**Kick-off: roaming photo-booth robot**

A rental firm wants a wheeled reception robot for hotels, fairs and weddings. It meets guests, lets them choose on an upright 32-inch touchscreen, aims a camera with a moving head and hands out a print. An operator drives it by joystick. Units go out every weekend, get knocked by trolleys and leaned on by guests, and are wiped down between jobs. We plan 200 a year, as a middle-priced product.

The firm supplies two items:
- a photo printer: 203 mm wide, 238 deep, 197 high, 5.9 kg, 230 V, prints of 102 x 152 mm;
- a camera: 0.5 kg, with a 1/4-20 tripod thread.

Targets:
- At most 600 mm wide, 650 mm deep and 1,850 mm tall, for doors and the van.
- 45 kg without printer and camera, since two people lift it.
- At least 0.7 m/s on hard indoor floors; ramps of 1:12; door thresholds of 12.7 mm, bevelled 1:2.
- Five hours between charges at an average of 120 W, on 24 V to suit the firm's chargers.
- The camera aims at least 55 degrees to each side and 15 degrees up and down.
- A guest's push of 100 N on the screen, or sideways on the head, breaks nothing. Whatever carries the printer also bears 200 N from a hand.
- It stays standing under the IEC 62368-1 stability force, 13 % of its weight, at up to 1.5 m.
- An emergency stop works without software. The robot holds still on a ramp without power, yet can be wheeled away when dead.
- At a venue, the crew clears a paper jam without tools, and changes a battery or a drive wheel with hand tools.

Processes and suppliers are open.

# The design

The printer, the screen and the battery are heavy, and the camera has to sit near eye height. So I start with what keeps a tall, narrow machine upright, and work up from the floor.

**Staying upright and keeping grip**

Guests crowd round it, so it should turn on the spot. Two driven wheels on an axle through the middle do that. With driven wheels at one end, the other end would swing into people's legs. The middle axle needs casters before and behind, and that raises a second problem: if the wheels were rigid, a caster on a 12.7 mm threshold could lift a driven wheel off the floor. So each gearmotor slides on two upright 14 mm rods, with 13 mm of travel down and 13 mm up. Two long, soft springs press each drive down with 40 N apiece. With the drive unit's own 27 N, each tyre has 107 N.

Six 40 mm casters stand near the edge of the base plate. The side line through their swivels runs 195 mm from the centre of mass. For a rigid body that gives 195 / 1,500 = 13.0 % of the weight at 1.5 m, with no margin, and the drive springs help it over. Bearing 100 N on the head while standing free would take a line 100 N x 1.43 m / 576 N = 248 mm out. A caster there, with 18 mm of trail and a 20 mm radius, sweeps to 286 mm. The skirt's half width is 270 mm, so feet would catch on it. As drawn, the casters stay in and fall short. For the 13 %, the side ones must go out to that line, under a wider base plate and skirt, for which the brief's 300 mm a side leaves room; how far the casters must also spread fore and aft, within its 650 mm, has to be worked out. On sprung wheels and at the brief's mass, 100 N on the head will still tip it. The base plate is 8 mm steel, which doubles as low ballast.

My tally with printer and camera is about 59 kg. On a 1:12 ramp each wheel needs 576 N x 0.083 x 0.075 m / 2 = 1.8 N m. A 60 W motor through 30:1 gives 0.191 x 30 x 0.8 = 4.6 N m. The climb takes 48 N from tyres loaded with 214 N, a friction of 0.22. A spring-applied brake on each motor holds 0.1 x 30 = 3 N m at the wheel.

**A skin lowered over a wired frame**

Knocks open joints and wiping fills them with dirt, so I want body and head each in one skin. Laminating them by hand takes hours per shell, and formed halves leave a seam. Rotomoulded nylon, PA6 3 mm thick and painted gloss, needs one mould per shell, which 200 a year can bear. Its price is scatter in wall and shape. The eight screws between body and frame therefore pass through 9 mm aluminium collars in 12 mm holes, and the brackets under its hem are slotted.

The skin carries no machinery. Four posts of 20 x 20 x 1.5 mm steel tube, welded to foot plates and a neck plate, stand on the base plate. Laser-cut and bent shelves, screen bracket and back frame bolt between them; at this volume they need no tools of their own. The hem's opening clears the base plate by 2.5 mm all round, so the body goes down over the wired frame.

The touchscreen is a bought 31.5-inch kit with 418 x 718 mm glass. It leans back 13 degrees toward a standing guest's eyes. A vacuum-formed ABS housing and an aluminium back make it a closed unit, hung on the bracket by four M6 studs. The printer rides on a steel tray on drawer slides behind a rear door, and a chute in the door leads the print to its slot.

**A head that guests will push**

The simplest pan axis puts the head straight on a servo. A 100 N push at 1.43 m acts 186 mm above the upper neck bearing, which is nearly 19 N m of overturning on a servo's small output bearing, and no cable could pass through. Instead a hollow spindle runs in two 30 x 42 x 7 mm ball bearings 40 mm apart. The upper one sees 100 x (186 + 40) / 40 = 565 N. The servo drives the spindle by a 1:1 toothed belt, rated at 2 N m. Turning the head takes roughly 0.03 kg m² x 5 rad/s² = 0.15 N m. At the 4 N m limit the belt pulls with 4 / 0.0229 = 175 N, so the servo's pulley has an outboard bearing on a bridge.

For tilt, a second servo sits on one arm of a 2.5 mm aluminium yoke, with a ball bearing in the other. The head is nose-heavy, by an estimated 0.2 to 0.8 N m against the servo's rated 2.1. A brake would hold it without power but adds weight and wiring. A tension spring takes out most of the moment, leaving about 0.1 N m by estimate. At 21 degrees the head's cradle meets the edge of the bearing arm, so the stop's load bypasses the servo. A hood and a pleated bellows close the slot under the head to fingers.

**Power, stop and cables**

A 25.6 V, 30 Ah lithium iron phosphate pack holds 768 Wh. The wheel motors run on it directly, an inverter feeds printer and screen, and a converter gives 12 V for the rest. The stop button's contact feeds the drive contactor, both brakes and the servos, so pressing it cuts all four drives and closes the brakes without software. A quarter-turn lever frees both brakes through Bowden cables and opens the same circuit.

Most leads that climb are tied along the posts. Four 4 mm cables go up the spindle's 22 mm bore with slack; 65 degrees each way needs no slip ring.

**Building and mending it**

Casters, rods and drives go on the base plate first, then battery, frame, loaded shelves, printer, neck and wiring. The body comes down over that, then the screen, whose nuts are reached through the back frame. Switch panel, hatch and head finish it.

For a jam, a quarter turn of its key opens the door and the tray draws out 200 mm. The battery sits behind a hatch with four screws, under two straps with four more. With the base raised 100 mm on blocks, a drive wheel loses one screw, slides 27 mm off its shaft and drops out below, with the body on.

**Against the brief**

- Size: met as drawn. It is 540 mm wide, about 572 mm deep over the hatch and 1,680 mm tall, plus about a millimetre as the head tilts. The wider skirt will take the width to between 572 and 600 mm, and the casters' spread fore and aft must fit in the 650 - 572 = 78 mm of depth that are left.
- Mass: missed. About 52 kg without printer and camera, against 45. The 8 mm base plate is a large part of that, and I won't thin it while stability is short. Once the stance is wider, it must be aluminium instead: that saves 8.4 kg x (1 - 2.7 / 7.85) = 5.5 kg, less what the plate's wider edge adds. The rest must come out of the steel frame and trays, with stiffness and stability reckoned again.
- Speed: met by calculation. 100 rpm on 150 mm wheels is 0.79 m/s.
- Ramp: met by calculation, for driving and for holding.
- Threshold: to be tested. The travel covers 12.7 mm, but 40 mm casters are small for it and I don't expect them to climb a square 10 mm step from rest. If the bevelled threshold stops them too, larger ones must go in.
- Running time: met by calculation. 768 x 0.9 / 120 = 5.8 h, with the robot parking at 10 % charge. Whether the firm's chargers suit a lithium pack and the socket's bridged plug isn't shown; I need their data.
- Camera aim: met, 65 degrees each way in pan and 20 in tilt.
- 100 N on screen or head: to be tested for strength, with the base held. Sideways, the posts see 100 N x 1,116 mm / 8 / 637 mm³ = 22 MPa at the foot, and the yoke's bends about 87 MPa. A push on the face's edge also twists the neck with 100 N x 0.1 m = 10 N m, for which stop pin, belt and servo have to be reckoned. Standing free, the head's push is missed even with the wider stance: the robot falls at about 70 N. The missing 30 N would take 30 x 1,430 / 397 = 108 mm more a side, past the brief's width. It needs outriggers for parking, or the firm's word on whether the base may be held; I have yet to ask. Tipping backward from the screen's top edge is also to be worked out.
- 200 N at the printer: to be tested, with the tray drawn out.
- Stability: missed. With the springs counted I estimate 11.5 % of the weight sideways at 1.5 m, against 13, and less over the front diagonal. Standing free, it tips at roughly 62 to 70 N on the head. The near tyre pushes up with 107 N inside the side line, so of the 504 N at the brief's mass only 397 N gain by a wider one. It adds 53 / 1,500 x 397 / 504 = 2.8 %, which makes 14.3 % sideways. Casters turned inward take off 18 / 1,500 x 397 / 504 = 0.95 %, which leaves about 13.3 %, or about 70 N on the head at the brief's mass. The first unit must confirm this, and the 13 % over each diagonal, with its casters turned inward.
- Stop, holding and wheeling by hand: met by the circuit and the release lever; the lever's pull is to be tested.
- Venue repairs: met for the wheel. For a jam, 55 to 80 mm of the drawn-out printer stays inside, so the firm must tell me where it opens. The battery is to be tried, because its front strap screws lie about 200 mm inside the hatch.
- Knocks and wiping: not shown. A trolley's blow on the skirt and cleaner on the paint are to be tested.
- Cost: not costed.

The model below still has the narrow stance and the steel plate, frame and trays. Both changes hold up its release: the first because it could fall on a guest, the second because two people lift it. So does the push on a free-standing head.

design.py (build123d, millimetres) builds the pieces and their assembly, and ends with product, the parts list, where each made piece names the folder of its shop programs. Its other words: bodies: what moves as one, the first standing still; joins: how the copies of a body hold; joints: a tree, each at 0 in the pose drawn; stops: copies that meet at the end of a range; couples: gears, screws, belts and cables; rolls: how it runs on the floor; springs: their two ends; cables: drawn only; order: each copy with the way it comes from, and how far; show: about six seconds of the product at work; along: threaded on before the wire is fixed; slings: cloth or cord fast to two bodies; yearly: how many are made in a year; spec: the ratings, loads, sizes and flows of such a product; drives: what moves each axis; tools: tool points with their payload. Part 1 of 4:

FILE: design.py
"""Roaming photo-booth robot: two driven wheels, a 32-inch touchscreen, a printer, and a camera head that pans and tilts."""

import math
from bisect import bisect
from functools import cache
from itertools import accumulate

from build123d import *


# ---------------------------------------------------------------- skin
WALL = 3.0
HEM, SHOULDER = 52, 1246
LEAN, GLASS_W, GLASS_H, GLASS_R, GLASS_Y, GLASS_Z = 13, 418, 718, 9, -191, 897
PICTURE_W, PICTURE_H = 393, 698  # 31.5 inch at 16:9
HOUSING_RIM, HOUSING_D, HOUSING_EDGE, HOUSING_DRAFT = 8, 55, 6, 3
GLASS_GAP, SEAL_T, SEAL_W = 2, 3, 10  # a sponge strip fills the gap round the glass
VESA, STUD_FLATS, STUD_BODY, STUD_THREAD, STUD_HOLE = 200, 10, 8, 10, 15  # VESA 200 x 200, M6, on hexagon studs
SCREEN_GAP = STUD_BODY - WALL  # between housing and chest
SCREEN = Plane((0, GLASS_Y, GLASS_Z), (1, 0, 0), (0, -math.cos(math.radians(LEAN)), math.sin(math.radians(LEAN))))
CHEST = SCREEN.offset(-HOUSING_D - SCREEN_GAP)
BACK_LEAN = 8  # the flat of the back carries door, fan and switches
BACK = Plane((0, 212, 580), (-1, 0, 0), (0, math.cos(math.radians(BACK_LEAN)), math.sin(math.radians(BACK_LEAN))))
# height, half width, front depth, y of the widest line, half width of the flat of the back, fullness of the front
BODY_ROWS = [(HEM, 254, 279, -38, 122, 2.4), (90, 264, 285, -40, 122, 2.4), (150, 270, 288, -42, 122, 2.3), (240, 266, 278, -44, 122, 2.25), (310, 258, 263, -45, 126, 2.2),
             (380, 245, 246, -45, 137, 2.2), (460, 227, 227, -45, 137, 2.2), (550, 206, 211, -42, 137, 2.3), (650, 189, 197, -33, 134, 2.6), (760, 180, 181, -18, 120, 3),
             (860, 184, 159, -7, 120, 3), (1000, 195, 122, 2, 120, 3), (1150, 203, 82, 5, 120, 3), (SHOULDER, 204, 58, 6, 112, 3)]
HEM_ROUND, SHOULDER_ROUND = (32, 16), (32, 20)  # how high each is, and how far it turns in
CHEST_FOOT = 500  # the flat under the screen begins above this height
HEM_GAP, HEM_CUT, NECK_HOLE = 2.5, 20, 84  # the body goes down over base plate and bearing cap
VENT_Y, VENT_Z, VENT_L, VENT_W, VENT_RISE = -61, 165, 54, 4, 10
SONAR_Z, SONAR_PITCH, SONAR_HOLE, SONAR_SCREWS, SONAR_SPOT = 216, 30, 20, 70, (6, 1.4)

# ---------------------------------------------------------------- head, measured from the tilt axis
TILT_Z, TILT, TILT_STOP, PAN, PAN_STOP = 1385, 20, 21, 65, 70  # axes and ranges
HEAD = Pos(0, 0, TILT_Z)
HEAD_MID, HEAD_FULL = 33, (2.3, 2.8)
# y, half width, height above and below the widest line
HEAD_ROWS = [(-116, 90, 97, 90), (-100, 104, 113, 108), (-80, 111, 125, 111), (-50, 116, 135, 114), (-15, 117, 138, 116),
             (20, 113, 133, 112), (50, 101, 119, 101), (75, 82, 96, 82), (92, 59, 69, 60), (102, 34, 40, 35), (106, 12, 14, 12)]
FACE_R, FACE_AT, FACE_W, FACE_UP, FACE_DOWN, FACE_RIM = 200, Vector(0, 76, 19), 100, 116, 104, 4.5
FACE_GAP, FACE_SEAT, FACE_RAMP, FACE_LEDGE, FACE_OPEN = 0.3, 3.6, 28, 8, (-48.5, 112)  # the rebate behind the face, and the lower and upper edge of its opening
MAGNETS, KEEPER_D = [(x, z) for half, z in ((51, 122), (42, -57.5)) for x in (half, -half)], 12
LENS_Z, LENS_D, LENS_HOLE = -2, 69, 72
EYE_X, EYE_Z, EYE_HOLE, PUPIL_D, PUPIL_T = 50, 63, 38, 26, 2
EAR_X, EAR_Y, EAR_Z, EAR_D, EAR_H = 108.5, -25, 49, 84, 22
EAR_BOARD, EYE_BOARD, EAR_WALL, EAR_EDGE, EAR_COVE = 8, -11, 2.5, 13, (3, 10)
SNAP_R, SNAP_W, SNAP_T, SNAP_BARB, SNAP_PLAY, SNAP_LEAD = 28, 12, 1.2, 0.8, 0.2, 3  # the two arms that hold an ear
SNAP_LAND_W, SNAP_LAND_T = 2, WALL - SNAP_PLAY  # the land that their barbs catch behind
DRAFT, ROOT_R = 0.6, 1.2  # draft and inside corners of the injection mouldings
CROWN_Y, CROWN_Z, FOOT_D, FOOT_H, FOOT_RIM, FOOT_TAPER, FOOT_EDGE, LAMP_D, LAMP_T = -18, 165, 84, 16, 6, 3, 5, 112, 24
FOOT_SCREWS, FOOT_SEAT, FOOT_RECESS, LAMP_CABLE, LAMP_HOLE = [(0, 28), (0, -28)], 7, 16, (14, 24), 9
NECK_D, COLLAR_D, COLLAR_TOP, COLLAR_EDGE = 80, 105, 1271, 5  # the chin stays a finger's thickness above the collar over the whole range of the tilt
SLOT_FRONT, SLOT_REAR, SLOT_W, SLOT_R = -86, 76, 83, (20, 8)  # the slot under the head
HOOD_R, HOOD_CHEEK, HOOD_TOP = 80, 7, 76  # the hood behind the neck is round about the tilt axis
CHIN_FLAP, NECK_RIB, RIB_T = (-65, -55), (-30, -66), 2.5  # the bellows is glued between these heights behind the chin, and to a rib with this y and top
BELLOWS_W, BELLOWS_T, BELLOWS_Z, BELLOWS_PLEATS = 78, 0.5, (-71, -54), 3
LIGHT_D, LIGHT_SCREWS, LIGHT_PLUGS, LED_CIRCLE, BOARD_T = 44, 12, 20, 32, 1.6

# ---------------------------------------------------------------- tilt gear
YOKE_T, YOKE_W, YOKE_Z, CRADLE_W, CRADLE_Y = 2.5, 54, 1305, 66, -26
BEAM_Z, BEAM_H, BEAM_W, BEAM_T, CRADLE_SCREWS, CRADLE_LOW, BRACKET_SCREWS = 68, 20, 164, 5, 34, 41, 14
BEAM_SLOTS, BEAM_ADJUST, EAR_BOLTS = (56, 72), 1.5, (-29, -48)  # x of the screws between beam and ear brackets, their play, and y of those through the shell
BEAM_BACK = CRADLE_Y + YOKE_T + BEAM_T
STOP_FLAT, STOP_RELIEF = (24, 32), 2  # where the cradle's web lies on the bearing arm at each end of the tilt; the servo arm stands back
CAMERA_Y, CAMERA_FOOT, TRIPOD_Y, TRIPOD_D, TRIPOD_L = -31, 38, -52, 6.35, 7.94  # 1/4-20 UNC foot, entered 4.5 as ISO 1222 asks
SERVO_W, SERVO_Y, SERVO_H, HORN_D, HORN_H, HORN_CIRCLE = 33.5, (-13.75, 44.75), 38, 26, 6, 20
SERVO_HOLES = [(x, y) for x in (12.5, -12.5) for y in (16, 39)]
PIVOT_D, PIVOT_SEAT, PIVOT_W, PIVOT_GAP, PIVOT_SPACER = 16, 16.03, 5, 2.5, (8, 5.1)  # flanged bearing F625, set in with retaining compound
# a tension spring carries the nose-heavy head (0.2 to 0.8 N m) to about 0.1 N m, so that it stays where it is without power
BALANCE_X, BALANCE_HEAD, BALANCE_YOKE, SPRING_EYE_D, ANCHOR_D, ANCHOR_L = -35, (-2, BEAM_Z), (52, 10), 8, 5, 14
BALANCE_D, BALANCE_WIRE, BALANCE_COILS, BALANCE_FREE = 9, 1, 36, 49
BALANCE_FITTED = round(math.dist(BALANCE_HEAD, BALANCE_YOKE) - (ANCHOR_D + math.sqrt(SPRING_EYE_D ** 2 - (BALANCE_D - 2 * BALANCE_WIRE) ** 2)) / 2, 2)

# ---------------------------------------------------------------- pan gear
NECK_PLATE_Z, NECK_PLATE_T, NECK_PLATE_Y = 1198, 4, (-53, 95)
BEARING_D, BEARING_BORE, BEARING_W, BEARING_SPAN = 42, 30, 7, 40  # ball bearings 6806
PAN_BODY_D, PAN_FLANGE_D, PAN_FLANGE_T, PAN_PILOT_D, PAN_LEDGE_D, PAN_LEDGE, PAN_CIRCLE, CAP_CIRCLE = 56, 84, 6, 50, 39.5, 2, 70, 49
PAN_HIGH = PAN_LEDGE + BEARING_SPAN + BEARING_W
COLLAR_Z = NECK_PLATE_Z + PAN_HIGH
SPINDLE_BORE, SPINDLE_NECK_D, SPINDLE_FLANGE_D, SPINDLE_FLANGE_T, YOKE_CIRCLE = 22, 33.5, 50, 8, 40
SPINDLE_UP, SPINDLE_DOWN = YOKE_Z - WALL - COLLAR_Z, 81  # from its shoulder
CLIP_D, CLIP_T, CLIP_GROOVE, CLIP_LUG = 28.6, 1.5, 1.6, 5  # circlip DIN 471 for a shaft of 30
CLIP_SPACER = 7  # brings the circlip down out of the housing, where pliers reach it
CLIP_DOWN = BEARING_SPAN + BEARING_W + CLIP_SPACER
CAP_D, CAP_T, PIN_R, PIN_D, PIN_L, PIN_OUT = 80, 6, 34, 5, 20, 4  # the bearing cap and the stop pin
STOP_ARC, STOP_DEEP, COLLAR_BORE = PAN_STOP - 0.7, 4.5, CAP_D + 0.1  # half of the pin's slot between its end centres
PULLEY_TEETH, PULLEY_D, PULLEY_H, BELT_SPAN = 48, 45.08, 21, 78  # HTD 3M, belt 300 long
PULLEY_BORE, SET_SCREW_Z, DOG_D, DOG_L, DOG_HOLE = 28, 17, 2.5, 2, 2.6  # two dog-point set screws clock the pulley on the spindle
PILOT_D, PILOT_H, PILOT_PLAY = 30, 3, 0.02  # the rim by which the servo's pulley centres on the horn
PAN_SERVO_Z = NECK_PLATE_Z - NECK_PLATE_T
PULLEY_Z = PAN_SERVO_Z - HORN_H - PULLEY_H
SERVO_PLATE, SERVO_PLATE_T, BELT_ADJUST = (62, (-47, 65)), 4, 2  # it slides under the neck plate, so far each way
CLAMP_SCREWS = [(x, y) for x in (24, -24) for y in (-23, 59.5)]
OUTBOARD_D, OUTBOARD_BORE, OUTBOARD_W, OUTBOARD_Z = 28, 12, 8, 2.5  # ball bearing 6001 in the servo's pulley, in the belt's plane
BRIDGE_W, BRIDGE_LEGS, BRIDGE_FOOT, BRIDGE_PIN_D, BRIDGE_PIN_H, BRIDGE_PIN_PLAY = 40, (-30, 46), 16, 15, 4.5, 0.02
BRIDGE_Z = PULLEY_Z + OUTBOARD_Z - BRIDGE_PIN_H
BRIDGE_SCREWS = [(x, leg + math.copysign(10, leg)) for x in (12, -12) for leg in BRIDGE_LEGS]
PAN_CABLES_Y = 74  # the slot for the pan servo's cables

# ---------------------------------------------------------------- running gear
CASTER_H, CASTER_D, CASTER_W, CASTER_TRAIL = 65, 40, 16, 18
CASTER_PLATE, KING_Z = 30, CASTER_H - 12  # the round top plate, and the underside of the fork's crown
STEM_D, STEM_L, STEM_HOLE, STEM_FLATS, STEM_SEAT = 8, 20, 9, 22, 4  # on an M8 stem a caster stands at the very edge of the base plate
CASTER_ROWS = {-1: (220, (172, 130)), 1: (238, (220, 100))}  # the middle caster and the side ones
CASTERS = [(x, side * y) for side, (middle, (out, along)) in CASTER_ROWS.items() for x, y in ((0, middle), (out, along), (-out, along))]
TRAILING = 180  # how a caster stands when the robot drives ahead
CASTER_TURNS = [-55, -80, 90, TRAILING, -90, TRAILING]
BASE_EDGE, BASE_R, BASE_T = [(28, -254), (198, -156), (232, -70), (234, 108), (212, 144), (144, 198), (47, 254)], 10, 8  # the right half of the base plate
BASE_Z = CASTER_H
DECK = BASE_Z + BASE_T
WHEEL_D, WHEEL_W, RIM_D, TRACK, FLANGE_X = 150, 36, 120, 350, 146
MOTOR_W, MOTOR_L, GEARHEAD_L, MOTOR_RISE, MOTOR_CIRCLE, MOTOR_PILOT = 80, 100, 48, 15, 94, 34
BRAKE_D, BRAKE_L = 56, 26  # on the motor's tail
BRAKE_ARM, BRAKE_ARM_T, BRAKE_SWING, BRAKE_STOP_UP, FERRULE_L = 26, 2.5, 30, 40, 12  # its hand release, and the stop of the Bowden cable above it
SHAFT_D, SHAFT_SHOULDER, SHAFT_END, KEY_W, KEY_L = 10, 9, 36, 3, 20  # key DIN 6885 A
CARRIER_W, CARRIER_WEB, CARRIER_BACK, CARRIER_Y, CARRIER_EAR, CARRIER_CORNER = 148, 6, 16, (-27, 75), 15, 7
ROD_D, ROD_PLAY, ROD_PITCH, ROD_IN, ROD_THREAD, ROD_PILOT, ROD_TAP, ROD_DRILL, TOMMY_D = 14, 0.06, 120, 5, 8, 6.8, 20, 26, 4
ROD_HOLE = 8.5  # the rods float in it until the carrier has lined them up and their screws are tightened
BUSH_D, BUSH_L, BUSH_PRESS, BUSH_FLANGE_D, BUSH_FLANGE_T = 16, 12, 0.04, 22, 1  # flanged wrapped bush to ISO 3547, one in each end of an ear
DROOP, BUMP, RING_T = 13, 13, 3  # the wheel's travel down and up, which keeps it on the floor with a threshold under the side casters
SPRING_D, SPRING_WIRE, SPRING_COILS, SPRING_FREE, SPRING_FITTED = 22.5, 1.6, 10, 114, 50  # long and soft: 40 N each as fitted, and still 32 N at full droop
SEAT_D, SEAT_T, SEAT_SLEEVE_D, SEAT_BORE, SEAT_HOLE = 26, 3, 18, 14.2, 8.4
GUIDE_L = CARRIER_Y[1] - CARRIER_EAR
BUSH_Z = WHEEL_D / 2 + CARRIER_Y[1]
SPRING_Z = BUSH_Z + BUSH_FLANGE_T
ROD_L = SPRING_Z + SPRING_FITTED - DECK
TOMMY_Z = ROD_L - ROD_DRILL - 6

# ---------------------------------------------------------------- frame and what it carries
POST, POST_WALL, POST_R, POST_X, POST_LEAN, POST_Y = 20, 1.5, 2, 125, 4, {-1: -118, 1: 160}
FOOT_PLATE, FOOT_PLATE_T, FOOT_BOLTS = (28, 76), 5, 56
POST_Z = DECK + FOOT_PLATE_T
POST_L = (NECK_PLATE_Z - NECK_PLATE_T - POST_Z) / math.cos(math.radians(POST_LEAN))
INSIDE, SIDE_PLAY = 2 * POST_X - POST, 0.3  # between the coated posts; what goes in there has this play a side
CHANNEL_W = INSIDE - 2 * SIDE_PLAY
SHEET, THIN = 2, 1.5  # shelves and brackets; trays and straps
POWER_Z, LOGIC_Z, SHELF_FLANGE, SHELF_BOLT = 262, 662, 26, 14
BATTERY, BATTERY_Y, STRAP_W, STRAP_PITCH, STRAP_BOLTS, TRAY_W, PAD_T = (176, 150, 150), 125, 20, 90, 200, 218, 3
PRINTER, PRINTER_Y, PRINTER_Z, PRINTER_BOLTS = (203, 238, 197), 71, 420, (150, 180)
SLIDE_Y, SLIDE_Z, SLIDE_T, SLIDE_H, SLIDE_TRAVEL, TRAY_BOLTS = (-110, 190), 404, 11, 27, 200, (-20, 160)
SLIDE_ROOM, PULL_LIP = SLIDE_T + SIDE_PLAY, (120, 20)  # the side room that a slide's maker asks for, and the tray's grip
SCREEN_BRACKET_H, SCREEN_BOLTS = 260, 70
CHEST_SCREWS, SCREEN_CABLES, SCREEN_CABLE_D, EARTH_HOLE = (110, 216), [(30, -40), (-30, -40)], 44, 25
SIDE_SCREW_DEPTH = 38
END_SCREWS, BACK_FLANGE = 240, 27
LIMITER_D, LIMITER_BORE, LIMITER_FLANGE_D, LIMITER_FLANGE_T = 9, 5.3, 18, 1  # a collar takes each M5 screw's clamping load past the plastic
SHELL_HOLE = LIMITER_D + 3  # with room for the scatter of a moulded shell on a welded frame
BACK_ROWS, BACK_END, BACK_LOBE, BACK_CHEEK, BACK_SCREWS = (140, 575), 11, 30, 20, 160  # heights on the back at which the back frame is bolted
PANEL_V, PANEL_W, PANEL_H, PANEL_R, PANEL_LAP, PANEL_GAP = 355, 200, 390, 10, 18, 1.5  # the switch panel lies on the back frame, in a window of the body
HATCH_V, HATCH_W, HATCH_H, HATCH_R, HATCH_LAP, HATCH_SCREWS = -361, 236, 276, 13, (22, 14), (218, 200)  # over battery and fuses
HEM_NUTS, HEM_TURN = {-1: (126, 218), 1: (100, 244)}, 30  # the front and rear brackets under the hem stand square to the base plate's edge
HEM_BRACKET_W, HEM_STEP, HEM_REACH, HEM_PITCH, HEM_ADJUST = 36, 21, 38, 18, 2  # measured inward from the nut
RIVET_D, RIVET_HEAD, RIVET_THREAD = 7, (10, 1), (5, 10)  # blind rivet nuts M5
DOOR_W, DOOR_H, DOOR_R, DOOR_V, DOOR_GAP, DOOR_SWING = 234, 262, 13, -70, 1, 180  # the opening
DOOR_STOP, DOOR_STOP_LAP, DOOR_STOP_SCREWS = (140, 22), 6, [(50, -9), (-50, -9)]  # measured from the opening's lower edge
HINGE_PITCH, HINGE_RISE, HINGE_T, HINGE_HOLES, LOCK_U, LOCK_D = 160, 3.2, 1.5, (11.5, 12), -92, 19
PRINT_SLOT, PRINT_V, CHUTE_IN, CHUTE_OUT, CHUTE_L = (118, 8), -12, (124, 14), (114, 4), 27  # for prints of 102 x 152, which come out lengthwise
FAN_V, FAN_W, FAN_T, FAN_HOLES, FAN_SLOT, GUARD_T = 400, 80, 25, 71.5, 5, 1
FAN_SLOTS = [(v, 2 * round(math.sqrt(38 ** 2 - v ** 2))) for v in range(-32, 33, 8)]
PANEL = {"Stop button": ((0, 505), 22), "Main switch": ((-45, 215), 22), "Charge gauge": ((0, 215), 22), "Charge socket": ((45, 215), 16),
         "Brake release": ((0, 295), 22)}  # place on the back and thread
NOTCH_D, NOTCH_R, NOTCHED = 3.2, 11.35, [name for name, (_, d) in PANEL.items() if d == 22]  # the key of a 22 mm hole to IEC 60947-5-1
RELEASE_TURN, RELEASE_L, RELEASE_SPINDLE, RELEASE_PULL = 90, 42, 8, 12  # the lever that frees both brakes, and how far it draws their wires
STRIP_Y, STRIP_L, STRIP_HOLE, GROMMET_D = -152, 180, -103, 12
# M4 earth points, on spots kept free of powder: on the base plate, up the front right post, and on the screen's back
EARTH_BASE, EARTH_Z, EARTH_SCREEN, LUG_T, LUG_OFF, LUG_L = (86, -170), 372, (0, -72), 1, 7.5, 13
BUNDLE_PITCH, BUNDLE_STAGGER, TIE_W, TIE_T = 6, 3.5, 4.8, 1.2  # cables along the posts
# side in x, front or rear post, and height of the ties round six cables, round four, and round one or two
WIDE_TIES = [(1, 1, 480), (1, 1, 590), (-1, 1, 520)]
LONG_TIES = [(-1, -1, 480), (-1, -1, 590), (-1, 1, 830), (-1, 1, 930)]
SHORT_TIES = [(1, -1, 480), (1, -1, 590), (1, 1, 920), (1, 1, 1020)]
CONTROLLER, CONTROLLER_HOLES, STANDOFF = (130, 80), (120, 70), 8
CONTROLLER_PLUGS = {"driver": (-47, -32), "sonar": (-31, -32), "strip": (-16, -32), "coil": (-4, -32), "radio": (10, -32), "12 V": (44, -31),
                    "fan": (-36, 32), "lamp": (-24, 32), "lights": (-12, 32), "stop": (2, 32), "servos": (18, 32), "usb": (65, 8),
                    "charger": (-57, 22), "left brake": (-57, 8), "right brake": (-57, -6), "battery": (52, -13)}

ABOVE, AHEAD, BEHIND = (0, 0, 1), (0, -1, 0), (0, 1, 0)
SOCKET = 6
# Bought boxes: place, size, tapped holes underneath, and sockets as name: (point, way)
UNITS = {
    "Battery": ((0, BATTERY_Y, DECK + THIN), BATTERY, [],
                {name: ((x, 75, z), BEHIND) for name, x, z in (("plus", 20, 125), ("minus", -5, 125), ("charge", 50, 125), ("data", 72, 125), ("gauge", 72, 100))}),
    "Motor driver": ((0, -105, DECK), (120, 80, 34), [], {name: ((x, y, 34), ABOVE) for name, x, y in (("right", 50, 24), ("left", -50, 24), ("plus", -10, -30), ("minus", 15, -30), ("signal", -45, -30))}),
    "Inverter": ((0, -68, POWER_Z), (200, 104, 55), [(x, y) for x in (80, -80) for y in (35, -35)],
                 {name: ((x, y, 55), ABOVE) for name, x, y in (("plus", 25, 36), ("minus", 50, 36), ("printer", 60, -5), ("screen", 80, 15), ("earth 0", 86, -38), ("earth 1", 70, -38), ("earth 2", 52, -38))}),
    "Bus block": ((42, 42, POWER_Z), (110, 40, 28), [(40, 0), (-40, 0)], {f"{pole} {k}": ((25 * k - 38, y, 28), ABOVE) for pole, y in (("plus", -10), ("minus", 10)) for k in range(4)}),
    "Fuse holder": ((45, 125, POWER_Z), (72, 26, 24), [(20, 0), (-20, 0)], {"in": ((-25, 0, 24), ABOVE), "out": ((25, 0, 24), ABOVE)}),
    "Charge fuse": ((50, 153, POWER_Z), (50, 22, 20), [(14, 0), (-14, 0)], {"in": ((-14, 0, 20), ABOVE), "out": ((14, 0, 20), ABOVE)}),
    "Contactor": ((-65, 30, POWER_Z), (46, 46, 46), [(14, 0), (-14, 0)], {"in": ((12, 12, 46), ABOVE), "out": ((12, -12, 46), ABOVE), "coil": ((-13, 0, 46), ABOVE)}),
    "Converter": ((-60, 115, POWER_Z), (74, 74, 32), [(26, 0), (-26, 0)], {name: ((x, y, 32), ABOVE) for name, x, y in (("plus", 24, -26), ("minus", 24, -13), ("hub", 24, 0), ("board", 24, 13), ("computer", 24, 26))}),
    "Computer": ((-45, -35, LOGIC_Z), (116, 112, 42), [(x, y) for x in (37.5, -37.5) for y in (37.5, -37.5)], {name: ((x, 56, 20), BEHIND) for name, x in (("video", -35), ("hub", 5), ("power", 35))}),  # VESA 75
    "USB hub": ((72, -35, LOGIC_Z), (32, 100, 20), [(0, 35), (0, -35)], {"power": ((0, 50, 10), BEHIND), **{name: ((0, 19 * k - 38, 20), ABOVE) for k, name in enumerate(("printer", "touch", "host", "camera", "board"))}}),
    "Receiver": ((-88, 100, LOGIC_Z), (24, 44, 14), [(0, 12), (0, -12)], {"signal": ((0, -12, 14), ABOVE)}),
    "Printer": ((0, PRINTER_Y, PRINTER_Z), PRINTER, [(x * PRINTER_BOLTS[0] / 2, y * PRINTER_BOLTS[1] / 2) for x in (1, -1) for y in (1, -1)], {"mains": ((40, -119, 40), AHEAD), "usb": ((10, -119, 70), AHEAD)}),
}
POWER_UNITS, LOGIC_UNITS = ("Inverter", "Bus block", "Fuse holder", "Charge fuse", "Contactor", "Converter"), ("Computer", "USB hub", "Receiver")
DRIVER_BOLTS, CONTROLLER_AT = (136, 56), (12, 90)
CLINCH = {3: (4.2, 6.3, 1.5), 5: (6.4, 8.7, 2)}  # shank, body and height of self-clinching nuts


# ================================================================ ways of drawing
CUT = Mode.SUBTRACT


def corners(w, h, at=(0, 0)):
    return [(at[0] + x * w / 2, at[1] + y * h / 2) for x in (1, -1) for y in (1, -1)]


def circle_of(d, count, start=0):
    return [(d / 2 * math.cos(a), d / 2 * math.sin(a)) for a in (math.radians(start + 360 * k / count) for k in range(count))]


def aim(at, way):
    """A place whose z points along way."""
    return Plane(at, z_dir=way).location


def block(x, y, z, mode=Mode.ADD, r=0):
    """A box between the pairs x, y and z; a single number is a width about the middle. r rounds the upright edges."""
    (x0, x1), (y0, y1), (z0, z1) = (sorted(v) if isinstance(v, tuple) else (-v / 2, v / 2) for v in (x, y, z))
    extrude(Pos(0, 0, z0) * outline([(x0, y0), (x1, y0), (x1, y1), (x0, y1)], r), z1 - z0, dir=ABOVE, mode=mode)


def barrel(d, z0, z1, at=((0, 0),), mode=Mode.ADD, on=Plane.XY):
    """Cylinders from z0 to z1 over points of a plane: bosses, or holes."""
    with Locations(*[on.location * Pos(x, y, (z0 + z1) / 2) for x, y in at]):
        Cylinder(d / 2, abs(z1 - z0), mode=mode)


def outline(points, r=0):
    """A flat face through points; r rounds the corners that have no radius of their own as a third number."""
    face = Face(Wire.make_polygon([p[:2] for p in points]))
    for x, y, *own in points:
        if radius := (own[0] if own else r):
            face = face.fillet_2d(radius, [face.vertices().sort_by_distance((x, y, 0))[0]])
    return face


def oblong(w, h, r, at=(0, 0)):
    """A flat rectangle with round corners."""
    return outline([corners(w, h, at)[k] for k in (0, 2, 3, 1)], r)


def turned(points, mode=Mode.ADD, r=0):
    """A body of revolution about z, from points (radius, z)."""
    revolve(Plane.XZ * outline(points, r), Axis.Z, mode=mode)


def slot(x, y, length, width):
    """A level slot with round ends."""
    with BuildSketch(mode=Mode.PRIVATE) as shape:
        SlotOverall(length, width)
    return Pos(x, y) * shape.face()


def bent(points, t):
    """The section of a sheet whose middle runs through points, with an inside radius of one thickness."""
    ways = [(Vector(b) - Vector(a)).normalized() for a, b in zip(points, points[1:])]
    sides = {1: [], -1: []}
    for p, a, b in zip(points, ways[:1] + ways, ways + ways[-1:]):
        across, turn = Vector(-a.Y - b.Y, a.X + b.X) * (t / 2 / (1 + a.dot(b))), a.cross(b).Z
        for side, run in sides.items():
            run.append((p[0] + side * across.X, p[1] + side * across.Y, 0 if abs(turn) < 1e-9 else t if side * turn > 0 else 2 * t))
    return outline(sides[1] + sides[-1][::-1])


def channel(width, t, cheek, r=5):
    """A sheet with two flanges. Its outer face lies at z = 0; cheek is the flanges' outline (y, z), which starts and ends there."""
    far = max((p[1] for p in cheek), key=abs)
    mid, half = math.copysign(t / 2, far), (width - t) / 2
    extrude(Plane.XZ * bent([(-half, far), (-half, mid), (half, mid), (half, far)], t), 700, both=True)
    extrude(Plane.YZ * outline([(*cheek[0], 0), *cheek[1:-1], (*cheek[-1], 0)], r), width, both=True, mode=Mode.INTERSECT)


# ================================================================ the skin
def depth(plane, z):
    """How far a leaning plane lies from the middle at height z."""
    return abs(plane.origin.Y - (z - plane.origin.Z) * plane.z_dir.Z / plane.z_dir.Y)


def level(rows, t):
    """The row at t, on curves that pass through the given rows and never overshoot them."""
    k = min(max(bisect([r[0] for r in rows], t) - 1, 0), len(rows) - 2)
    rate = lambda i, c: (rows[i + 1][c] - rows[i][c]) / (rows[i + 1][0] - rows[i][0])

    def slope(i, c):
        p, q = rate(max(i - 1, 0), c), rate(min(i, len(rows) - 2), c)
        return 2 * p * q / (p + q) if p * q > 0 else 0

    h = rows[k + 1][0] - rows[k][0]
    s = (t - rows[k][0]) / h
    return [(1 + 2 * s) * (1 - s) ** 2 * rows[k][c] + s * (1 - s) ** 2 * h * slope(k, c) + s * s * (3 - 2 * s) * rows[k + 1][c] + s * s * (s - 1) * h * slope(k + 1, c) for c in range(1, len(rows[0]))]


def head_sizes(y):
    return level(HEAD_ROWS, y)


def inset(sizes, t, wall):
    """The three sizes at t, a wall further in, measured square to the skin."""
    near = [(sizes(t + wall * math.sin(math.radians(a))), wall * math.cos(math.radians(a))) for a in range(-90, 91, 3 if wall else 180)]
    return [min(row[c] - less for row, less in near) for c in range(3)]


def stations(sizes, first, last, count):
    """Places for the sections of a loft: closer together where the outline turns in."""
    fine = [first + (last - first) * (1 - math.cos(math.pi * k / 600)) / 2 for k in range(601)]
    wide = [sizes(t)[0] for t in fine]
    run = [0, *accumulate(math.hypot(fine[k + 1] - fine[k], 2 * (wide[k + 1] - wide[k])) for k in range(600))]
    spots = [(min(bisect(run, s := run[-1] * k / (count - 1)), 600) - 1, s) for k in range(count)]
    return [fine[i] + (fine[i + 1] - fine[i]) * (s - run[i]) / (run[i + 1] - run[i]) for i, s in spots]


def quarter(half, high, full, steps=6):
    """Points on a quarter oval from (half, 0) to (0, high). full: 2 is an ellipse, 3 is full."""
    turns = [k * math.pi / 400 for k in range(201)]
    fine = [(math.cos(t) ** (2 / full) if k < 200 else 0, math.sin(t) ** (2 / full)) for k, t in enumerate(turns)]
    run = [0, *accumulate(math.dist(a, b) for a, b in zip(fine, fine[1:]))]
    spots = [(min(bisect(run, s := run[-1] * k / steps), 200) - 1, s) for k in range(steps + 1)]
    unit = [Vector(*fine[i]) + (Vector(*fine[i + 1]) - Vector(*fine[i])) * ((s - run[i]) / (run[i + 1] - run[i])) for i, s in spots]
    return [Vector(half * p.X, high * p.Y) for p in unit]


def oval_points(half, up, down):
    right = quarter(half, -down, HEAD_FULL[1])[:0:-1] + quarter(half, up, HEAD_FULL[0])
    return right + [Vector(-p.X, p.Y) for p in right[-2:0:-1]]


def closed_curve(points):
    return Wire([Edge.make_spline(points, periodic=True, parameters=list(range(len(points) + 1)))])


def oval(half, up, down):
    """An outline of the head, fuller below than above."""
    return closed_curve(oval_points(half, up, down))


def body_ring(z):
    """Points round the body at height z: from the right edge of the flat of the back, over the belly, to its left edge."""
    half, front, mid, flat, full = level(BODY_ROWS, z)
    tuck = sum(inward * (1 - math.sqrt(1 - max(1 - away / high, 0) ** 2)) for away, (high, inward) in ((z - HEM, HEM_ROUND), (SHOULDER - z, SHOULDER_ROUND)))
    rear = [p + Vector(flat, 0) for p in quarter(half - tuck - flat, depth(BACK, z) - tuck - mid, 2, 10)]
    right = rear[:0:-1] + quarter(half - tuck, tuck - front - mid, full, 12)
    return [Vector(hand * p.X, mid + p.Y, z) for hand, run in ((1, right), (-1, right[-2::-1])) for p in run]


def body_section(z, wall):
    """The body's outline at height z, or the same a wall further in, measured square to the skin."""
    skin, below, above = (body_ring(min(max(z + k, HEM), SHOULDER)) for k in (0, -0.01, 0.01))
    ways = [Vector(1, 0), *(b - a for a, b in zip(skin, skin[2:])), Vector(1, 0)]
    flat = {HEM: Vector(ABOVE), SHOULDER: -Vector(ABOVE)}
    points = [p + flat.get(z, way.cross(b - a).normalized()) * wall for p, way, a, b in zip(skin, ways, below, above)]
    curve = Edge.make_spline(points, [ways[0] * (points[1].X - points[0].X)] * 2, parameters=list(range(len(points))), scale=False)
    return Wire([curve, Edge.make_line(points[-1], points[0])])


@cache
def body_form(wall=0.0):
    """The solid body as it leaves the mould, or its room. It is round all over the front, and flat only behind the screen."""
    turns, steps = [1 - math.cos(math.radians(a)) for a in range(0, 90, 15)], 40
    low, high = HEM + HEM_ROUND[0], SHOULDER - SHOULDER_ROUND[0]
    between = [low + (high - low) * (0.3 * k / steps + 0.7 * math.sin(math.pi / 2 * k / steps) ** 2) for k in range(steps + 1)]
    heights = [HEM + HEM_ROUND[0] * t for t in turns] + between + [SHOULDER - SHOULDER_ROUND[0] * t for t in turns[::-1]]
    with BuildPart(mode=Mode.PRIVATE) as part:
        add(Solid.make_loft([body_section(z, wall) for z in heights]))
        chest = [(-depth(CHEST.offset(-wall), z), z) for z in (CHEST_FOOT, SHOULDER + 10)]
        extrude(Plane.YZ * outline([*chest, (-300, SHOULDER + 10), (-300, CHEST_FOOT)]), 300, both=True, mode=CUT)
    return part.part


@cache
def skull(wall=0.0):
    """The round of the head, or of its room."""
    sizes = lambda y: inset(head_sizes, y, wall)
    return Solid.make_loft([Plane((0, y, HEAD_MID), (1, 0, 0), (0, -1, 0)) * oval(*sizes(y)) for y in stations(sizes, HEAD_ROWS[0][0] + wall, HEAD_ROWS[-1][0] - wall, 26)])


def face_ball(less=0.0):
    """The sphere on which the face lies."""
    return Solid.make_sphere(FACE_R - less, Plane(FACE_AT, (0, 1, 0), (0, 0, 1)))


def face_prism():
    """The face's outline, drawn out forward."""
    return Solid.extrude(Plane((0, -50, HEAD_MID), (1, 0, 0), (0, -1, 0)) * Face(oval(FACE_W, FACE_UP, FACE_DOWN)), (0, -100, 0))


def face_rebate(wall=0.0):
    """The hollow in which the face lies, or the same with a wall behind it. Its side slopes, so that it leaves the mould."""
    ramp, flat = math.radians(FACE_RAMP), [Vector(p.X, 0, HEAD_MID + p.Y) for p in oval_points(FACE_W + FACE_GAP, FACE_UP + FACE_GAP, FACE_DOWN + FACE_GAP)]
    edge = [Vector(p.X, -math.sqrt((FACE_R - FACE_SEAT) ** 2 - p.X ** 2 - (p.Z - FACE_AT.Z) ** 2), p.Z - FACE_AT.Z) for p in flat]
    ways = [(p.normalized(), (after - before).cross(p).normalized()) for before, p, after in zip(edge[-1:] + edge, edge, edge[1:] + edge)]
    side = lambda run: [FACE_AT + p + up * (run * math.sin(ramp) - wall) + out * (run * math.cos(ramp) + wall * math.tan(ramp / 2)) for p, (up, out) in zip(edge, ways)]
    return Solid.make_loft([closed_curve(ring[12:] + ring[:12]) for ring in (flat, side(-2), side(20), [Vector(p.X, -150, p.Z) for p in side(20)])], True) - face_ball(FACE_SEAT + wall)


@cache
def head_form(wall=0.0):
    """The solid head as it leaves the mould, or its room: with the rolled rim, the flat of the crown, and the seats of face and ears."""
    wide, deep = EAR_COVE
    with BuildPart(mode=Mode.PRIVATE) as recess:
        with BuildSketch(Plane.XZ):
            with Locations((EAR_D / 2, deep)):
                Ellipse(wide + 1.2 * wall, deep + wall)
            add(oblong(EAR_D / 2, 2 * (deep + wall), 0, (EAR_D / 4, deep)))
        revolve(axis=Axis.Z)
    with BuildPart(mode=Mode.PRIVATE) as part:
        add(skull(wall))
        add(face_rebate(wall), mode=CUT)
        side, skin = part.faces().filter_by(GeomType.BSPLINE).sort_by(SortBy.AREA)
        fillet([edge for edge in side.edges() if edge in skin.edges()], FACE_RIM - wall)
        block(300, 300, (CROWN_Z - wall, 300), CUT)
        add([ear.location * recess.part for ear in EARS], mode=CUT)
    return part.part


def on_face(x, z):
    """The plane that touches the face at x, z."""
    out = Vector(x, -math.sqrt(FACE_R ** 2 - x * x - (z - FACE_AT.Z) ** 2), z - FACE_AT.Z)
    return Plane(FACE_AT + out, Vector(1, 0, 0).cross(out), out)


def on_front(z):
    """The plane that touches the body at height z, in the middle of its front."""
    front = lambda at: level(BODY_ROWS, at)[1]
    return Plane((0, -front(z), z), (1, 0, 0), (0, -1, (front(z - 1) - front(z + 1)) / 2))


def post_y(side, z):
    """The middle of a front (-1) or rear (1) post at height z."""
    return POST_Y[side] - side * (z - POST_Z) * math.tan(math.radians(POST_LEAN))


def on_post(plane, side, v):
    """The point of a post's middle that lies at height v of a leaning plane."""
    low, high = (Vector(0, post_y(side, z), z) for z in (0, 1000))
    return low + (high - low) * ((v - (low - plane.origin).dot(plane.y_dir)) / (high - low).dot(plane.y_dir))


def shifted(plane, u, v, w=0):
    return Plane(plane.from_local_coords((u, v, w)), plane.x_dir, plane.z_dir)


SONAR = on_front(SONAR_Z)
VENT = Plane(Pos(level(BODY_ROWS, VENT_Z)[0], VENT_Y, VENT_Z) * Rot(VENT_RISE, 0, 0) * Plane.YZ.location)
SONAR_EYES, SONAR_BOLTS = ([(span / 2, 0), (-span / 2, 0)] for span in (SONAR_PITCH, SONAR_SCREWS))
SCREEN_BRACKET = CHEST.offset(-WALL)
BACK_FRAME = BACK.offset(-WALL)
SWITCH_PANEL = BACK_FRAME.offset(SHEET)
BACK_HOLES = [(u * BACK_SCREWS / 2, v) for v in BACK_ROWS for u in (1, -1)]
PANEL_HOLES = [(u * (PANEL_W - PANEL_LAP) / 2, PANEL_V + v * (PANEL_H / 2 - PANEL_LAP)) for v in (-1, 0, 1) for u in (1, -1)]
HATCH = shifted(BACK, 0, HATCH_V)
# the openings in the back: height of the middle, width, height and corner radius
BACK_OPENINGS = {"hatch": (HATCH_V, HATCH_W - 2 * HATCH_LAP[0], HATCH_H - 2 * HATCH_LAP[1], HATCH_R), "door": (DOOR_V, DOOR_W, DOOR_H, DOOR_R),
                 "switch panel": (PANEL_V, PANEL_W + 2 * PANEL_GAP, PANEL_H + 2 * PANEL_GAP, PANEL_R + PANEL_GAP)}
DOOR = shifted(BACK, 0, DOOR_V)
SILL = shifted(DOOR, 0, -DOOR_H / 2)
HINGE_U = (DOOR_W - DOOR_GAP) / 2
HINGE_SCREWS = {side: [(HINGE_U + side * HINGE_HOLES[0], v * HINGE_PITCH / 2 + k * HINGE_HOLES[1]) for v in (1, -1) for k in (1, -1)] for side in (1, -1)}
EYES = [on_face(x, EYE_Z) for x in (EYE_X, -EYE_X)]
EARS = [Plane((side * EAR_X, EAR_Y, EAR_Z), (0, 0, -side), (side, 0, 0)) for side in (1, -1)]
EAR_HOLES = [[tuple(ear.to_local_coords(Vector(0, y, BEAM_Z)))[:2] for y in EAR_BOLTS] for ear in EARS]
CRADLE = Plane((0, CRADLE_Y, 0), (1, 0, 0), AHEAD)
BEAM_SCREWS = {span: [(k * span / 2, z) for z in rows for k in (1, -1)] for span, rows in ((CRADLE_SCREWS, (BEAM_Z, CRADLE_LOW)), (BRACKET_SCREWS, (BEAM_Z,)))}
BEAM_BOLTS = [(side * x, BEAM_Z) for side in (1, -1) for x in BEAM_SLOTS]
MOTOR_HOLES = [(x, y + MOTOR_RISE) for x, y in circle_of(MOTOR_CIRCLE, 4, 45)]
RODS = corners(2 * (FLANGE_X - ROD_IN), ROD_PITCH)
POST_FEET = [(x, POST_Y[side]) for side in (-1, 1) for x in (POST_X, -POST_X)]
FOOT_HOLES = [(x, y + k * FOOT_BOLTS / 2) for x, y in POST_FEET for k in (1, -1)]
STRAP_HOLES = corners(STRAP_BOLTS, STRAP_PITCH, (0, BATTERY_Y))
DRIVER_HOLES = corners(*DRIVER_BOLTS, UNITS["Motor driver"][0])
HEM_BRACKETS = [Pos(hand * x, side * y, HEM - RIVET_HEAD[1]) * Rot(0, 0, side * (90 - hand * HEM_TURN)) for side, (x, y) in HEM_NUTS.items() for hand in (1, -1)]
HEM_BOLTS = [(-HEM_REACH, HEM_PITCH / 2), (-HEM_REACH, -HEM_PITCH / 2)]
HEM_HOLES = [tuple((bracket * Pos(at)).position)[:2] for bracket in HEM_BRACKETS for at in HEM_BOLTS]
SHELF_BOLTS = {z: [Vector(0, post_y(side, z - SHELF_BOLT), z - SHELF_BOLT) for side in (-1, 1)] for z in (POWER_Z, LOGIC_Z)}
SLIDE_BOLTS = [Vector(0, post_y(side, SLIDE_Z), SLIDE_Z) for side in (-1, 1)]
EARTH_BOLT = Vector(0, post_y(-1, EARTH_Z), EARTH_Z)
CHEST_BOLTS = [on_post(SCREEN_BRACKET, -1, v) for v in (-SCREEN_BOLTS, SCREEN_BOLTS)]
BACK_BOLTS = [on_post(BACK_FRAME, 1, v) for v in BACK_ROWS]
HOUSING_W, HOUSING_H, HOUSING_R = GLASS_W + 2 * HOUSING_RIM, GLASS_H + 2 * HOUSING_RIM, GLASS_R + HOUSING_RIM
FLARE = math.tan(math.radians(HOUSING_DRAFT))
HOUSING_SCREWS = [Plane((x + u * FLARE * SIDE_SCREW_DEPTH, y + v * FLARE * SIDE_SCREW_DEPTH, -SIDE_SCREW_DEPTH), z_dir=(u, v, FLARE)) for x, y, u, v in
                  [(s * HOUSING_W / 2, 0, s, 0) for s in (1, -1)] + [(x, y, 0, math.copysign(1, y)) for x, y in corners(END_SCREWS, HOUSING_H)]]
BODY_HOLES = [(CHEST, corners(VESA, VESA), STUD_HOLE), (CHEST, SCREEN_CABLES, SCREEN_CABLE_D), (CHEST, [EARTH_SCREEN], EARTH_HOLE), (CHEST, corners(*CHEST_SCREWS), SHELL_HOLE),
              (BACK, BACK_HOLES, SHELL_HOLE), (DOOR, HINGE_SCREWS[1], 3.4), (SILL, DOOR_STOP_SCREWS, 3.4), (HATCH, corners(*HATCH_SCREWS), RIVET_D),
              *[(Plane(bracket * Pos(0, 0, RIVET_HEAD[1]) * Rot(180, 0, 0)), [(0, 0)], RIVET_D) for bracket in HEM_BRACKETS]]


def unit_holes(names):
    return [(UNITS[name][0][0] + x, UNITS[name][0][1] + y) for name in names for x, y in UNITS[name][2]]


# ================================================================ body
def base_outline(more=0.0):
    """The base plate's edge, or the opening round it under the body."""
    edge = outline(BASE_EDGE + [(-x, y) for x, y in BASE_EDGE[::-1]], BASE_R)
    return Face(edge.outer_wire().offset_2d(more)) if more else edge

def make_body_shell():
    # one seamless skin from hem to neck
    with BuildPart() as part:
        add(body_form())
        add(body_form(WALL), mode=CUT)
        extrude(VENT * slot(0, 0, VENT_L, VENT_W), 20, both=True, mode=CUT)
        barrel(SONAR_HOLE, -8, 4, SONAR_EYES, CUT, SONAR)
        barrel(3.4, -8, 4, SONAR_BOLTS, CUT, SONAR)
        barrel(SONAR_SPOT[0], -SONAR_SPOT[1], 4, SONAR_BOLTS, CUT, SONAR)
        # the openings below, above and behind; what is left of the floor stiffens the hem
        extrude(Pos(0, 0, HEM) * base_outline(HEM_GAP), HEM_CUT, both=True, mode=CUT)
        barrel(NECK_HOLE, SHOULDER - 10, SHOULDER + 5, mode=CUT)
        extrude([BACK * oblong(*sizes, (0, v)) for v, *sizes in BACK_OPENINGS.values()], 8, both=True, mode=CUT)
        # holes for the screen's studs and plugs, the hinges, the screws and the rivet nuts
        for plane, points, d in BODY_HOLES:
            barrel(d, -8, 4, points, CUT, plane)
    return part.part


def make_hem_bracket():
    # screwed under the base plate once the body is down; the hem rests on its foot, and its slots take up the body's scatter
    low, high, half = -SHEET / 2, BASE_Z - HEM + RIVET_HEAD[1] - SHEET / 2, HEM_BRACKET_W / 2
    tail, long = -HEM_REACH - 11, 5.5 + 2 * HEM_ADJUST
    with BuildPart() as part:
        extrude(Plane.XZ * bent([(tail, high), (-HEM_STEP, high), (-HEM_STEP, low), (9, low)], SHEET), half, both=True)
        block((tail, 9), HEM_BRACKET_W, 60, Mode.INTERSECT, 5)
        extrude([Rot(0, 0, 90) * slot(0, 0, long, 5.5), *(slot(x, y, long, 5.5) for x, y in HEM_BOLTS)], 30, both=True, mode=CUT)
    return part.part


def make_battery_hatch():
    # four screws free it; battery and fuses come out behind it
    with BuildPart() as part:
        block(HATCH_W, HATCH_H, (0, SHEET), r=HATCH_R)
        barrel(6.6, 0, SHEET, corners(*HATCH_SCREWS), CUT)
    return part.part


def make_shell_collar():
    # as long as the plastic is thick, so that its screw tightens on metal
    bore, shank, flange = (d / 2 for d in (LIMITER_BORE, LIMITER_D, LIMITER_FLANGE_D))
    with BuildPart() as part:
        turned([(bore, -WALL), (shank, -WALL), (shank, 0), (flange, 0), (flange, LIMITER_FLANGE_T), (bore, LIMITER_FLANGE_T)])
    return part.part


def make_door():
    # with print slot, vents, lock and hinge holes
    with BuildPart() as part:
        with BuildSketch():
            RectangleRounded(DOOR_W - 2 * DOOR_GAP, DOOR_H - 2 * DOOR_GAP, DOOR_R - DOOR_GAP)
            with Locations((0, PRINT_V)):
                RectangleRounded(*PRINT_SLOT, 2, mode=CUT)
            with Locations((0, 76)), GridLocations(80, 11, 2, 6):
                SlotOverall(68, 4, mode=CUT)
            with Locations((LOCK_U, 0)):
                add(double_flat(LOCK_D + 0.3), mode=CUT)
        extrude(amount=-WALL)
        barrel(3.4, -WALL, 0, HINGE_SCREWS[-1], CUT)
    return part.part


def double_flat(d):
    """The section of a cam lock's barrel."""
    with BuildSketch(mode=Mode.PRIVATE) as shape:
        Circle(d / 2)
        Rectangle(d - 3, d, mode=Mode.INTERSECT)
    return shape.face()


def make_door_stop():
    # screwed behind the opening's lower edge
    wide, high = DOOR_STOP
    with BuildPart() as part:
        block(wide, (DOOR_STOP_LAP - high, DOOR_STOP_LAP), (0, WALL), r=3)
        barrel(3.4, 0, WALL, DOOR_STOP_SCREWS, CUT)
    return part.part


def make_print_chute():
    # glued inside the door. It leads the print from the printer to the slot and holds it by its tail until it is taken;
    # with the door locked it also keeps the printer's tray in
    def funnel(wall):
        return [Pos(0, deep * math.tan(math.radians(BACK_LEAN)), -deep) * oblong(w + 2 * wall, h + 2 * wall, 1 + wall)
                for (w, h), deep in ((CHUTE_OUT, 0), (CHUTE_IN, CHUTE_L))]

    with BuildPart() as part:
        loft(funnel(2))
        block(PRINT_SLOT[0] + 16, PRINT_SLOT[1] + 16, (-2, 0), r=4)
        loft(funnel(0), mode=CUT)
    return part.part


# ================================================================ screen
def housing_form(wall=0.0, past=0.0):
    """The solid screen housing, or its room, which runs on past the rim."""
    grow = FLARE * (HOUSING_D + past) - wall
    with BuildPart(mode=Mode.PRIVATE) as part:
        with BuildSketch(Plane.XY.offset(-HOUSING_D - past)):
            RectangleRounded(HOUSING_W + 2 * grow, HOUSING_H + 2 * grow, HOUSING_R + grow)
        extrude(amount=HOUSING_D + past - wall, taper=HOUSING_DRAFT)
        fillet(part.edges().group_by(Axis.Z)[-1], HOUSING_EDGE - wall)
    return part.part


def make_screen_housing():
    with BuildPart() as part:
        add(housing_form())
        add(housing_form(WALL, 10), mode=CUT)
        block(GLASS_W + 2 * GLASS_GAP, GLASS_H + 2 * GLASS_GAP, 20, CUT, GLASS_R + GLASS_GAP)
        for plane in HOUSING_SCREWS:
            barrel(3.4, -6, 2, mode=CUT, on=plane)
    return part.part


def make_screen_back():
    # closes the housing; its flanges take the housing's screws
    with BuildPart() as part:
        for plane, across, along in ((Plane.XZ, HOUSING_W, HOUSING_H), (Plane.YZ, HOUSING_H, HOUSING_W)):
            low, high = THIN / 2 - HOUSING_D, BACK_FLANGE - HOUSING_D
            half = lambda z: across / 2 - FLARE * z - (WALL + THIN / 2) * math.hypot(1, FLARE)
            extrude(plane * bent([(-half(high), high), (-half(low), low), (half(low), low), (half(high), high)], THIN), along / 2 - 28, both=True)
        block(HOUSING_W - 10, HOUSING_H - 10, (-HOUSING_D, THIN - HOUSING_D), r=14)
        block(110, (-60, -20), (-HOUSING_D, THIN - HOUSING_D), CUT, 8)
        extrude([Pos(0, 0, -HOUSING_D) * slot(x, y * v, 24, 4) for x in (-190, 190) for y in (1, -1) for v in range(230, 311, 10)], THIN, dir=ABOVE, mode=CUT)
        barrel(6.6, -HOUSING_D, THIN - HOUSING_D, corners(VESA, VESA), CUT)
        barrel(4, -HOUSING_D, THIN - HOUSING_D, [EARTH_SCREEN], CUT)
        for plane in HOUSING_SCREWS:
            barrel(CLINCH[3][0], -6, 0, mode=CUT, on=plane)
    return part.part


def make_screen_bracket():
    # a channel between the front posts
    (v0, w0), (v1, w1) = bolts = [(p.Y, p.Z) for p in map(SCREEN_BRACKET.to_local_coords, CHEST_BOLTS)]
    edge, half = lambda v: (v, w0 + (w1 - w0) * (v - v0) / (v1 - v0) - 12), SCREEN_BRACKET_H / 2
    with BuildPart() as part:
        channel(CHANNEL_W, SHEET, [(-half, 0), edge(-half), edge(half), (half, 0)])
        barrel(5.5, -INSIDE, INSIDE, bolts, CUT, Plane.YZ)
        block(160, 170, 10, CUT, 20)
        barrel(6.6, -SHEET, 0, corners(VESA, VESA), CUT)
        barrel(CLINCH[5][0], -SHEET, 0, corners(*CHEST_SCREWS), CUT)
    return part.part


def make_back_frame():
    # a channel between the rear posts: body and switch panel are screwed to it, and a hand reaches screen and boards through its opening
    (v0, w0), (v1, w1) = bolts = [(p.Y, p.Z) for p in map(BACK_FRAME.to_local_coords, BACK_BOLTS)]
    low, high = v0 - BACK_END, v1 + BACK_END
    cheek = [(low, 0), (low, w0 - 12), (v0 + BACK_LOBE, w0 - 12), (v0 + 2 * BACK_LOBE, -BACK_CHEEK), (v1 - 2 * BACK_LOBE, -BACK_CHEEK), (v1 - BACK_LOBE, w1 - 12), (high, w1 - 12), (high, 0)]
    with BuildPart() as part:
        channel(CHANNEL_W, SHEET, cheek)
        barrel(5.5, -INSIDE, INSIDE, bolts, CUT, Plane.YZ)
        extrude(oblong(PANEL_W - 2 * PANEL_LAP, PANEL_H - 2 * PANEL_LAP, PANEL_R, (0, PANEL_V)), SHEET, both=True, mode=CUT)
        barrel(CLINCH[5][0], -SHEET, 0, BACK_HOLES + PANEL_HOLES, CUT)
    return part.part


def make_switch_panel():
    # it carries stop button, main switch, brake release, charge socket, gauge and fan
    with BuildPart() as part:
        extrude(oblong(PANEL_W, PANEL_H, PANEL_R, (0, PANEL_V)), SHEET, dir=(0, 0, -1))
        barrel(5.5, -SHEET, 0, PANEL_HOLES, CUT)
        extrude([slot(0, FAN_V + v, length, FAN_SLOT) for v, length in FAN_SLOTS], SHEET, dir=(0, 0, -1), mode=CUT)
        barrel(4.5, -SHEET, 0, corners(FAN_HOLES, FAN_HOLES, (0, FAN_V)), CUT)
        for name, ((u, v), d) in PANEL.items():
            barrel(d + 0.3, -SHEET, 0, [(u, v)], CUT)
            if name in NOTCHED:
                barrel(NOTCH_D, -SHEET, 0, [(u, v + NOTCH_R)], CUT)
    return part.part


# ================================================================ base and frame
def make_base_plate():
    # each bay is so wide that its wheel slides off the shaft and drops out below, with the body on
    brake, motor, wheel = BRAKE_D / 2 + 4, MOTOR_W / 2 + 5, WHEEL_D / 2 + 5
    tail, inner, step = FLANGE_X - MOTOR_L - BRAKE_L - 4, FLANGE_X - MOTOR_L - 6, FLANGE_X + CARRIER_WEB
    outer = (TRACK + WHEEL_W) / 2 + SHAFT_END - SHAFT_SHOULDER + 2
    half = [(tail, brake), (inner, brake), (inner, motor), (step, motor), (step, wheel), (outer, wheel, 14)]
    bay = [(x, -y, *r) for x, y, *r in half] + half[::-1]
    with BuildPart() as part:
        extrude(base_outline(), BASE_T, dir=ABOVE)
        extrude([Rot(0, 0, turn) * outline(bay, 4) for turn in (0, 180)], BASE_T, dir=ABOVE, mode=CUT)
        block(110, (BATTERY_Y - 55, BATTERY_Y + 25), (0, BASE_T), CUT, 15)
        for d, at in ((5, STRAP_HOLES + FOOT_HOLES + HEM_HOLES), (4, [*DRIVER_HOLES, EARTH_BASE]), (ROD_HOLE, RODS), (STEM_HOLE, CASTERS), (GROMMET_D, [(STRIP_HOLE, STRIP_Y)])):
            barrel(d, 0, BASE_T, at, CUT)
    return part.part


def make_foot_plate():
    with BuildPart() as part:
        block(*FOOT_PLATE, (0, FOOT_PLATE_T), r=4)
        barrel(5.5, 0, FOOT_PLATE_T, [(0, FOOT_BOLTS / 2), (0, -FOOT_BOLTS / 2)], CUT)
    return part.part


def post_holes(side, hand):
    """Each hole across a post: diameter in the inner wall, diameter that lets the screw's head through the outer wall, and distance from the foot."""
    k = side > 0
    bolts = [SHELF_BOLTS[POWER_Z][k], SHELF_BOLTS[LOGIC_Z][k], *(BACK_BOLTS if k else CHEST_BOLTS)]
    small = [SLIDE_BOLTS[k], EARTH_BOLT] if (side, hand) == (-1, 1) else [SLIDE_BOLTS[k]]
    return [(*sizes, (p.Z - POST_Z) / math.cos(math.radians(POST_LEAN))) for sizes, points in (((4.5, 8), small), ((5.5, 10), bolts)) for p in points]


def post(side, hand):
    """A front (-1) or rear (1) post, on the right (1) or the left (-1)."""
    with BuildPart() as part:
        block(POST, POST, (-5, POST_L + 5), r=POST_R)
        block(POST - 2 * POST_WALL, POST - 2 * POST_WALL, (-5, POST_L + 5), CUT, POST_R - POST_WALL)
        level_way = (0, side * math.tan(math.radians(POST_LEAN)), 1)
        split(bisect_by=Plane((0, 0, 0), z_dir=level_way))
        split(bisect_by=Plane((0, 0, POST_L), z_dir=level_way), keep=Keep.BOTTOM)
        for d, access, along in post_holes(side, hand):
            barrel(d, -POST, POST, [(0, along)], CUT, Plane.YZ)
            barrel(access, 0, hand * POST, [(0, along)], CUT, Plane.YZ)
    return part.part


def make_front_right_post():
    return post(-1, 1)


def make_front_left_post():
    return post(-1, -1)


def make_rear_right_post():
    return post(1, 1)


def make_rear_left_post():
    return post(1, -1)


def make_neck_plate():
    # the servo stands up through its window; the four slots of the servo plate's screws tension the belt
    with BuildPart() as part:
        with BuildSketch():
            with Locations((0, sum(NECK_PLATE_Y) / 2)):
                RectangleRounded(2 * POST_X + POST + 8, NECK_PLATE_Y[1] - NECK_PLATE_Y[0], 6)
            Circle(PAN_PILOT_D / 2 + 0.15, mode=CUT)
            with Locations((BELT_SPAN, 0)):
                with Locations((0, (sum(SERVO_Y) + SOCKET) / 2)):
                    RectangleRounded(SERVO_W + 2 * BELT_ADJUST + 4, SERVO_Y[1] - SERVO_Y[0] + SOCKET + 4, 3, mode=CUT)
                with Locations(*CLAMP_SCREWS):
                    SlotOverall(4.5 + 2 * BELT_ADJUST, 4.5, mode=CUT)
                with Locations((0, PAN_CABLES_Y)):
                    SlotOverall(40, 16, mode=CUT)
            with Locations((-BELT_SPAN, 21)):
                RectangleRounded(50, 100, 12, mode=CUT)
        extrude(amount=-NECK_PLATE_T)
        barrel(4, -NECK_PLATE_T, 0, circle_of(PAN_CIRCLE, 4, 45), CUT)
    return part.part


def shelf(z, names):
    front, rear = (p.Y for p in SHELF_BOLTS[z])
    channel(CHANNEL_W, SHEET, [(front - 19, 0), (front - 19, -SHELF_FLANGE), (rear + 19, -SHELF_FLANGE), (rear + 19, 0)])
    barrel(5.5, -INSIDE, INSIDE, [(front, -SHELF_BOLT), (rear, -SHELF_BOLT)], CUT, Plane.YZ)
    barrel(4.5, -SHEET, 0, unit_holes(names), CUT)


def make_power_shelf():
    with BuildPart() as part:
        shelf(POWER_Z, POWER_UNITS)
    return part.part


def make_logic_shelf():
    with BuildPart() as part:
        shelf(LOGIC_Z, LOGIC_UNITS)
        barrel(CLINCH[3][0], -SHEET, 0, corners(*CONTROLLER_HOLES, CONTROLLER_AT), CUT)
    return part.part


def make_printer_tray():
    # drawn out by the lip at its back
    half, low = PRINTER[1] / 2 + 2, SLIDE_Z - SLIDE_H / 2 - PRINTER_Z
    with BuildPart() as part:
        channel(INSIDE - 2 * SLIDE_ROOM, SHEET, [(-half, 0), (-half, low), (half, low), (half, 0)])
        extrude(Plane.YZ * bent([(half - 5, -SHEET / 2), (half + 7, -SHEET / 2), (half + 7, -PULL_LIP[1])], SHEET), PULL_LIP[0] / 2, both=True)
        barrel(4.5, -INSIDE, INSIDE, [(y - PRINTER_Y, SLIDE_Z - PRINTER_Z) for y in TRAY_BOLTS], CUT, Plane.YZ)
        barrel(4.5, -SHEET, 0, UNITS["Printer"][2], CUT)
    return part.part


def make_battery_tray():
    with BuildPart() as part:
        channel(BATTERY[1] + 2 * THIN + 0.4, THIN, [(-TRAY_W / 2, 0), (-TRAY_W / 2, 20), (TRAY_W / 2, 20), (TRAY_W / 2, 0)])
        barrel(5.5, 0, THIN, corners(STRAP_PITCH, STRAP_BOLTS), CUT)
    return part.part


STRAP_HIGH = BATTERY[2] + 0.7 * PAD_T
